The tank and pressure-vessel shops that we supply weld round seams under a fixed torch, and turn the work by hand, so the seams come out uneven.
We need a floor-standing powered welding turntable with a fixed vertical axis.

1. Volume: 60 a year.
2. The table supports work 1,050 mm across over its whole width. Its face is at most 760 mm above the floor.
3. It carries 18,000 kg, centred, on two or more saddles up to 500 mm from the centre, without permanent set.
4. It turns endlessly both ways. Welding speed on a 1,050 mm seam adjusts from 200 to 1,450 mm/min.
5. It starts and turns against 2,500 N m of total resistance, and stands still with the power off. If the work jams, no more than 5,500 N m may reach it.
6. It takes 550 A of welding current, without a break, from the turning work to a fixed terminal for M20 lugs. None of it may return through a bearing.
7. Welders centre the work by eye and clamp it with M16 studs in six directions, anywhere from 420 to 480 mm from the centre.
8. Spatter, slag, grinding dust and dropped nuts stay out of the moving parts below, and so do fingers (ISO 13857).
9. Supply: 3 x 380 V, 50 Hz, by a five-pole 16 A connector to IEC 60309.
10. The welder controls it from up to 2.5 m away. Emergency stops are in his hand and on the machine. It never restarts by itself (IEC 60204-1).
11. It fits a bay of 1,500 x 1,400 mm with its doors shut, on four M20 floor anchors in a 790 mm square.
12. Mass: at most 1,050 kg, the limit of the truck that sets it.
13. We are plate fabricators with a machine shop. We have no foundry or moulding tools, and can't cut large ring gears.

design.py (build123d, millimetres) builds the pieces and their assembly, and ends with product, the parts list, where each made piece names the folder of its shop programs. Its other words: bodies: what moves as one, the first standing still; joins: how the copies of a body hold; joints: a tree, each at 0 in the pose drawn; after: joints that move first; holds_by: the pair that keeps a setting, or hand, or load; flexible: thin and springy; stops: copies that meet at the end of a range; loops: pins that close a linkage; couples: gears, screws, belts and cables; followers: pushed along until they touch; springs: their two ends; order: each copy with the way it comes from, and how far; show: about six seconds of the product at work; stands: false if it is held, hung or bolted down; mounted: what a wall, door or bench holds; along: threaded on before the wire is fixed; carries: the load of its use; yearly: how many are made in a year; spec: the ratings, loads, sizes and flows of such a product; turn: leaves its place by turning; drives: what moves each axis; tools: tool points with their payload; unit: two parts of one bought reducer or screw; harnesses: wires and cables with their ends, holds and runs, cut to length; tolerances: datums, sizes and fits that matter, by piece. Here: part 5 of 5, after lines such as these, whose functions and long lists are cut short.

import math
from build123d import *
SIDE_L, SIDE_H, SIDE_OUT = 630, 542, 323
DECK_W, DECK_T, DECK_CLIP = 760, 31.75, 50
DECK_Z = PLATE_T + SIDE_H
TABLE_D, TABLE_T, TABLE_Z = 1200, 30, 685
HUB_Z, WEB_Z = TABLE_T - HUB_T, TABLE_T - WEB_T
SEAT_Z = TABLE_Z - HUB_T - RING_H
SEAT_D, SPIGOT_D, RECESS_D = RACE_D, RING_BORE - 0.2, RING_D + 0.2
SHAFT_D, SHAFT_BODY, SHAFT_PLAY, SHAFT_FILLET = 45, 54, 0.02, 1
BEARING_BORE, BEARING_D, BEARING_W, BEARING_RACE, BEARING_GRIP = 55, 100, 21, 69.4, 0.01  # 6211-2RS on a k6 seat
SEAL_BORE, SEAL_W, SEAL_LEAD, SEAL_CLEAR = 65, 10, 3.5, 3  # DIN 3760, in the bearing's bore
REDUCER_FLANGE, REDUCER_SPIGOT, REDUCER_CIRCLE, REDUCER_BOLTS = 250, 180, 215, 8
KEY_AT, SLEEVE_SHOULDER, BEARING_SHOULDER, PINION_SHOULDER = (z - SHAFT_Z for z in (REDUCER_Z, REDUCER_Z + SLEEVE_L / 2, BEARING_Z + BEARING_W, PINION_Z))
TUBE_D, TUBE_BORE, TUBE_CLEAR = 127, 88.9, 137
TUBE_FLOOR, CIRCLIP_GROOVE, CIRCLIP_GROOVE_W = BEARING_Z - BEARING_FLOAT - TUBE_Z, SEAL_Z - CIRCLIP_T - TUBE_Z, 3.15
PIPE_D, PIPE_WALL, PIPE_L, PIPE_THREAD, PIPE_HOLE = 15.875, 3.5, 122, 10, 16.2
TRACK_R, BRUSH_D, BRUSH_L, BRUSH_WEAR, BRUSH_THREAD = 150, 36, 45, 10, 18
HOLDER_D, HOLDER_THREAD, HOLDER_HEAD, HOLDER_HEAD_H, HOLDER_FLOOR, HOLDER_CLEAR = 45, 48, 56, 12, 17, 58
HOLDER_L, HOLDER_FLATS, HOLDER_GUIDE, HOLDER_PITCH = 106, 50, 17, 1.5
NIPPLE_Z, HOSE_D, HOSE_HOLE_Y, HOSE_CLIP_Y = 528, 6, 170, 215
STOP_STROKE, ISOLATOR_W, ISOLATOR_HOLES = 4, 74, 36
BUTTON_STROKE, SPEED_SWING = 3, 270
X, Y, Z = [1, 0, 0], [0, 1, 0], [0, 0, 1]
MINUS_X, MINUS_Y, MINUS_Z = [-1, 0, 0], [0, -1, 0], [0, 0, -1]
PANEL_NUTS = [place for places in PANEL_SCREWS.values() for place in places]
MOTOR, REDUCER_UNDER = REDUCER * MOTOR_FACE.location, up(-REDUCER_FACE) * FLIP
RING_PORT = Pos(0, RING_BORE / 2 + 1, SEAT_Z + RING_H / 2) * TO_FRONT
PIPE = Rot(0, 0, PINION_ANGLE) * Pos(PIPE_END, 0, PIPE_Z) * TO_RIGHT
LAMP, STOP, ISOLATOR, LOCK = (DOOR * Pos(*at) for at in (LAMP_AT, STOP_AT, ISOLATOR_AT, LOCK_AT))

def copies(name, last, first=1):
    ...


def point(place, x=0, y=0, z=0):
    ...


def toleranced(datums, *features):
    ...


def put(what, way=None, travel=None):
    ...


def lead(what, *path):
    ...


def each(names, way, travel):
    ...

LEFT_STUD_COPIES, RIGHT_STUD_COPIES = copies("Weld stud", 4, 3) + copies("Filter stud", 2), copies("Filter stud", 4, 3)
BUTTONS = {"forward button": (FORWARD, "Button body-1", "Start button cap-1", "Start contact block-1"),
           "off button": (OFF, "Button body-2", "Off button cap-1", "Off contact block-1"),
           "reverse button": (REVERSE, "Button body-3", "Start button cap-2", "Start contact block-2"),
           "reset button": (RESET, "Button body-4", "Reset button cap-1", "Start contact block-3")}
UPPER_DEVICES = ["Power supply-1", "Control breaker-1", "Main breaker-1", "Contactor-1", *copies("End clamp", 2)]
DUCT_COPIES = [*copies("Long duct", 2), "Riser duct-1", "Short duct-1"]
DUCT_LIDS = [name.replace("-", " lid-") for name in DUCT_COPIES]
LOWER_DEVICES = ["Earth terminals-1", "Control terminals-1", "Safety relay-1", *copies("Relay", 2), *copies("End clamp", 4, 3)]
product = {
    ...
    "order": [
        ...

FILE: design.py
        {"group": "cabinet", "steps": [
            put("Cabinet shell-1"), lead("Hinge strip-1", [-60, 0, 0], [0, -60, 0]), put("Cabinet end-1", MINUS_Z, 40), put("@roof", Z, 40),
            put(copies("Standoff", 4), Y, 30), put("Earth stud-1", MINUS_X, 30),
            lead("Weld stud-1", [0, 0, 40], [0, -200, 0]), put("Earth stud-3", X, 30),
            *[lead(studs, [way * 60, 0, 0], [0, 0, -60], [0, -250, 0]) for studs, way in ((LEFT_STUD_COPIES, 1), (RIGHT_STUD_COPIES, -1))],
            put("Tie mount-4", X, 30),
            *[lead(what, [way * 60, 0, 0], [0, 0, -100], [0, -250, 0]) for k, way in ((1, 1), (2, -1))
              for what in (f"Filter mat-{k}", f"Filter retainer-{k}", copies("Filter nut", 2 * k, 2 * k - 1))],
            *each(["Earth washer-1", "Earth lug-1", "Earth nut-1"], MINUS_X, 30),
            put(["Mains inlet-1", "Warning label-1"], MINUS_X, 40), put(copies("Inlet screw", 4), MINUS_X, 14), put(copies("Inlet nut", 4), X, 30),
            put(["Cable gland-1", "Pendant socket-1"], X, 30), put(copies("Gland nut", 2), MINUS_X, 30),
            *[lead(name, [0, 0, 40], [0, -200, 0]) for name in ("Cable clip-1", "Clip nut-1")]]},
        put(copies("Motor cable clip", 2), MINUS_Y, 320), put(copies("Clip screw", 3, 2), MINUS_Y, 320),
        *[lead(name, [0, 0, 30], [0, -260, 0]) for name in ("Motor cable clip-3", "Clip screw-4")],
        *each(["Earth washer-4", "Earth lug-4", "Earth screw-1"], MINUS_Y, 320),
        put("@cabinet", MINUS_Y, 300),
        put(copies("Cabinet washer", 4), MINUS_Y, 300), put(copies("Cabinet bolt", 4), MINUS_Y, 300),
        *each(["Earth washer-3", "Earth lug-3", "Earth nut-3"], X, 30),
        {"group": "panel", "steps": [
            put("Mounting plate-1"), put(copies("Plate nut", len(PANEL_NUTS)), Y, 20),
            put(copies("DIN rail", 2), MINUS_Y, 20), put(copies("Rail screw", 4), MINUS_Y, 20),
            *each(DUCT_COPIES, MINUS_Y, 70), put(copies("Duct screw", 8), MINUS_Y, 70),
            put("Inverter-1", MINUS_Y, 70), put(copies("Inverter screw", 4), MINUS_Y, 170),
            put(UPPER_DEVICES + LOWER_DEVICES, MINUS_Y, 160)]},
        put("@panel", MINUS_Y, 300), put(copies("Plate screw", 4), MINUS_Y, 300), *each(DUCT_LIDS, MINUS_Y, 250),
        *[lead(what, [60, 0, 0], [0, -80, 0]) for what in ("Switch bracket-1", copies("Bracket nut", 2))],
        lead(["Door switch-1", "Door switch plunger-1"], [0, 35, 0], [50, 0, 0], [0, -120, 0]), put("Switch nut-1", MINUS_Y, 40),
        {"group": "door", "steps": [
            put("Door-1"), lead("Hinge strip-2", [-10, 0, 0], [0, 40, 0]), put("Stay angle-1", Y, 30),
            put(["Earth stud-2", "Weld stud-2"], Y, 30), *each(["Earth washer-2", "Earth lug-2", "Earth nut-2", "Cable clip-2", "Clip nut-2"], Y, 30),
            put(["Door gasket-1", *copies("Tie mount", 3)], Y, 50),
            put(["Lock body-1", "Lock handle-1"], MINUS_Y, 40), put(copies("Lock screw", 2), Y, 40),
            *each(["Lock cam-1", "Cam screw, thread lock-1"], Y, 30),
            put(["Lamp-1", "Lamp lens-1"], MINUS_Y, 60), put("Device nut-1", Y, 60),
            put("Stop legend-1", MINUS_Y, 20), put(["Stop button body-1", "Stop mushroom-1"], MINUS_Y, 40), put("Stop contact block-1", Y, 50),
            put(["Isolator plate-1", "Isolator knob-1"], MINUS_Y, 70), put("Isolator switch-1", Y, 50), put(copies("Isolator screw", 4), Y, 80),
            lead("Stay peg screw-1", [0, 0, 14], [0, 30, 0]), lead("Stay nut, thread lock-1", [0, 0, -12], [0, 30, 0])]},
        lead("Door stay-1", [12, 0, 0], [0, -160, 0]), lead("Stay screw-1", [0, 0, -25], [0, -60, 0]),
        lead("Stay nut, thread lock-2", [0, 0, 10], [0, 60, 0], [0, 0, -60], [0, -120, 0]),
        lead("@door", [0, 0, -7], [12, 0, 0], [0, -100, 0]),  # its peg goes up into the stay's eye
        *[put([f"Fixed hinge leaf-{k}", f"Door hinge leaf-{k}"], X, 20) for k in (1, 2)],
        put(copies("Hinge screw", 8), X, 20),
        {"group": "pendant back", "steps": [
            put("Pendant back-1"), put("Pendant gasket-1", X, 30), put(copies("Pot magnet", 2), MINUS_X, 20), put(copies("Magnet screw", 2), X, 30)]},
        {"group": "pendant", "steps": [
            put("Pendant box-1"), lead(copies("Clinch nut", 2), [0, -10, 0], [-30, 0, 0]), lead(copies("Clinch nut", 4, 3), [0, 10, 0], [-30, 0, 0]),
            put("Stop legend-2", X, 20), put(["Stop button body-2", "Stop mushroom-2"], X, 40), put("Stop contact block-2", MINUS_X, 60),
            put(["Speed dial-1", "Speed knob-1"], X, 60), put("Device nut-2", MINUS_X, 60),
            *[step for _, body, cap, block in BUTTONS.values() for step in (put([body, cap], X, 40), put(block, MINUS_X, 60))],
            put("Cable gland-2", MINUS_Z, 30), lead("Gland nut-3", [0, 0, 12], [-50, 0, 0]),
            put("@pendant back", MINUS_X, 40), put(copies("Pendant screw", 2), Y, 20), put(copies("Pendant screw", 4, 3), MINUS_Y, 20)]},
        lead("@pendant", [15, 0, 0], [0, -300, 0]), put("Pendant plug-1", X, 30),
        put("Mains connector-1", MINUS_X, 50),
    ],
    "show": [
        {"light": True, "seconds": 0.2},
        {"move": {"reset button": BUTTON_STROKE}, "seconds": 0.1},
        {"move": {"reset button": 0, "speed knob": 120}, "seconds": 0.2},
        {"move": {"forward button": BUTTON_STROKE}, "seconds": 0.1},
        {"move": {"forward button": 0}, "seconds": 0.1},
        {"move": {"table": 180}, "seconds": 3.8, "steady": True},
        {"move": {"stop button": STOP_STROKE}, "seconds": 0.3},
        {"move": {"isolator": 90, "lock": 90}, "seconds": 0.5},
        {"move": {"door": 100}, "seconds": 1.2},
    ],
    "tolerances": {
        "Deck": toleranced([[SEAT_D / 2 - 10, 0, SEAT_Z - DECK_Z], [SPIGOT_D / 2, 0, DECK_T - 2]],
                           {"at": [SPIGOT_D / 2, 0, DECK_T - 2], "size": "h8"}),
        "Faceplate": toleranced([[TRACK_R, 0, HUB_Z], [RECESS_D / 2, 0, HUB_Z - 2]], {"at": [RECESS_D / 2, 0, HUB_Z - 2], "size": "H8"}),
        "Bearing tube": toleranced([[TUBE_D / 2 - 5, 0, 0], [BEARING_D / 2, 0, TUBE_FLOOR + 10]],
                                   {"at": [BEARING_D / 2, 0, TUBE_FLOOR + 10], "size": "H7", "ra": 1.6}),
        "Reducer flange": toleranced([[REDUCER_FLANGE / 2 - 5, 0, 0], [REDUCER_SPIGOT / 2, 0, 3]], {"at": [REDUCER_SPIGOT / 2, 0, 3], "size": "H7"}),
        "Pinion shaft": toleranced([[SEAL_BORE / 2 - 2.5, 0, BEARING_SHOULDER], [0, BEARING_BORE / 2, BEARING_SHOULDER - 10]],
                                   {"at": [0, 0, BEARING_SHOULDER - 10], "d": BEARING_BORE + BEARING_GRIP, "size": "js6", "ra": 0.8},
                                   {"at": [0, SEAL_BORE / 2, BEARING_SHOULDER + 8], "size": "h9", "ra": 0.8},
                                   {"at": [0, (SHAFT_D - SHAFT_PLAY) / 2, KEY_AT], "size": "js6", "position": 0.05}),
        "Brush holder": toleranced([[0, HOLDER_HEAD / 2 - 2, HOLDER_HEAD_H], [0, BRUSH_D / 2, HOLDER_L / 2]],
                                   {"at": [0, BRUSH_D / 2, HOLDER_L / 2], "size": "H8", "ra": 1.6}),
    },
    "spec": {
        "size": [1335, 1260, TABLE_Z],
        "grams": 820000,
        "volts": 380, "watts": 1500,
        "mates": [["Faceplate-1", "T-slot 22"], ["Motor-1", "IEC 90 B5 motor", point(MOTOR), Y], ["Reducer case-1", "IEC 90 B5 input"],
                  ["Pinion shaft-1", "keyed shaft 45"], ["Pinion shaft-1", "shaft seat 6211"], ["Bearing tube-1", "housing seat 6211"],
                  ["Door-1", "22 hole", point(LAMP), MINUS_Y]],
        "flows": [{"of": "grease", "bar": 60, "in": [0, SIDE_OUT + 10, NIPPLE_Z], "out": point(RING_PORT, z=-30), "bore": 2},
                  {"of": "grease", "bar": 60, "in": point(PIPE, z=10), "out": point(PIPE, z=2 - PIPE_L), "bore": 2}],
        "loads": [{"on": "Faceplate-1", "newtons": 196000, "way": MINUS_Z}, {"joint": "table", "newton_metres": 3200},
                  {"joint": "door", "newtons": 150}],
    },
}
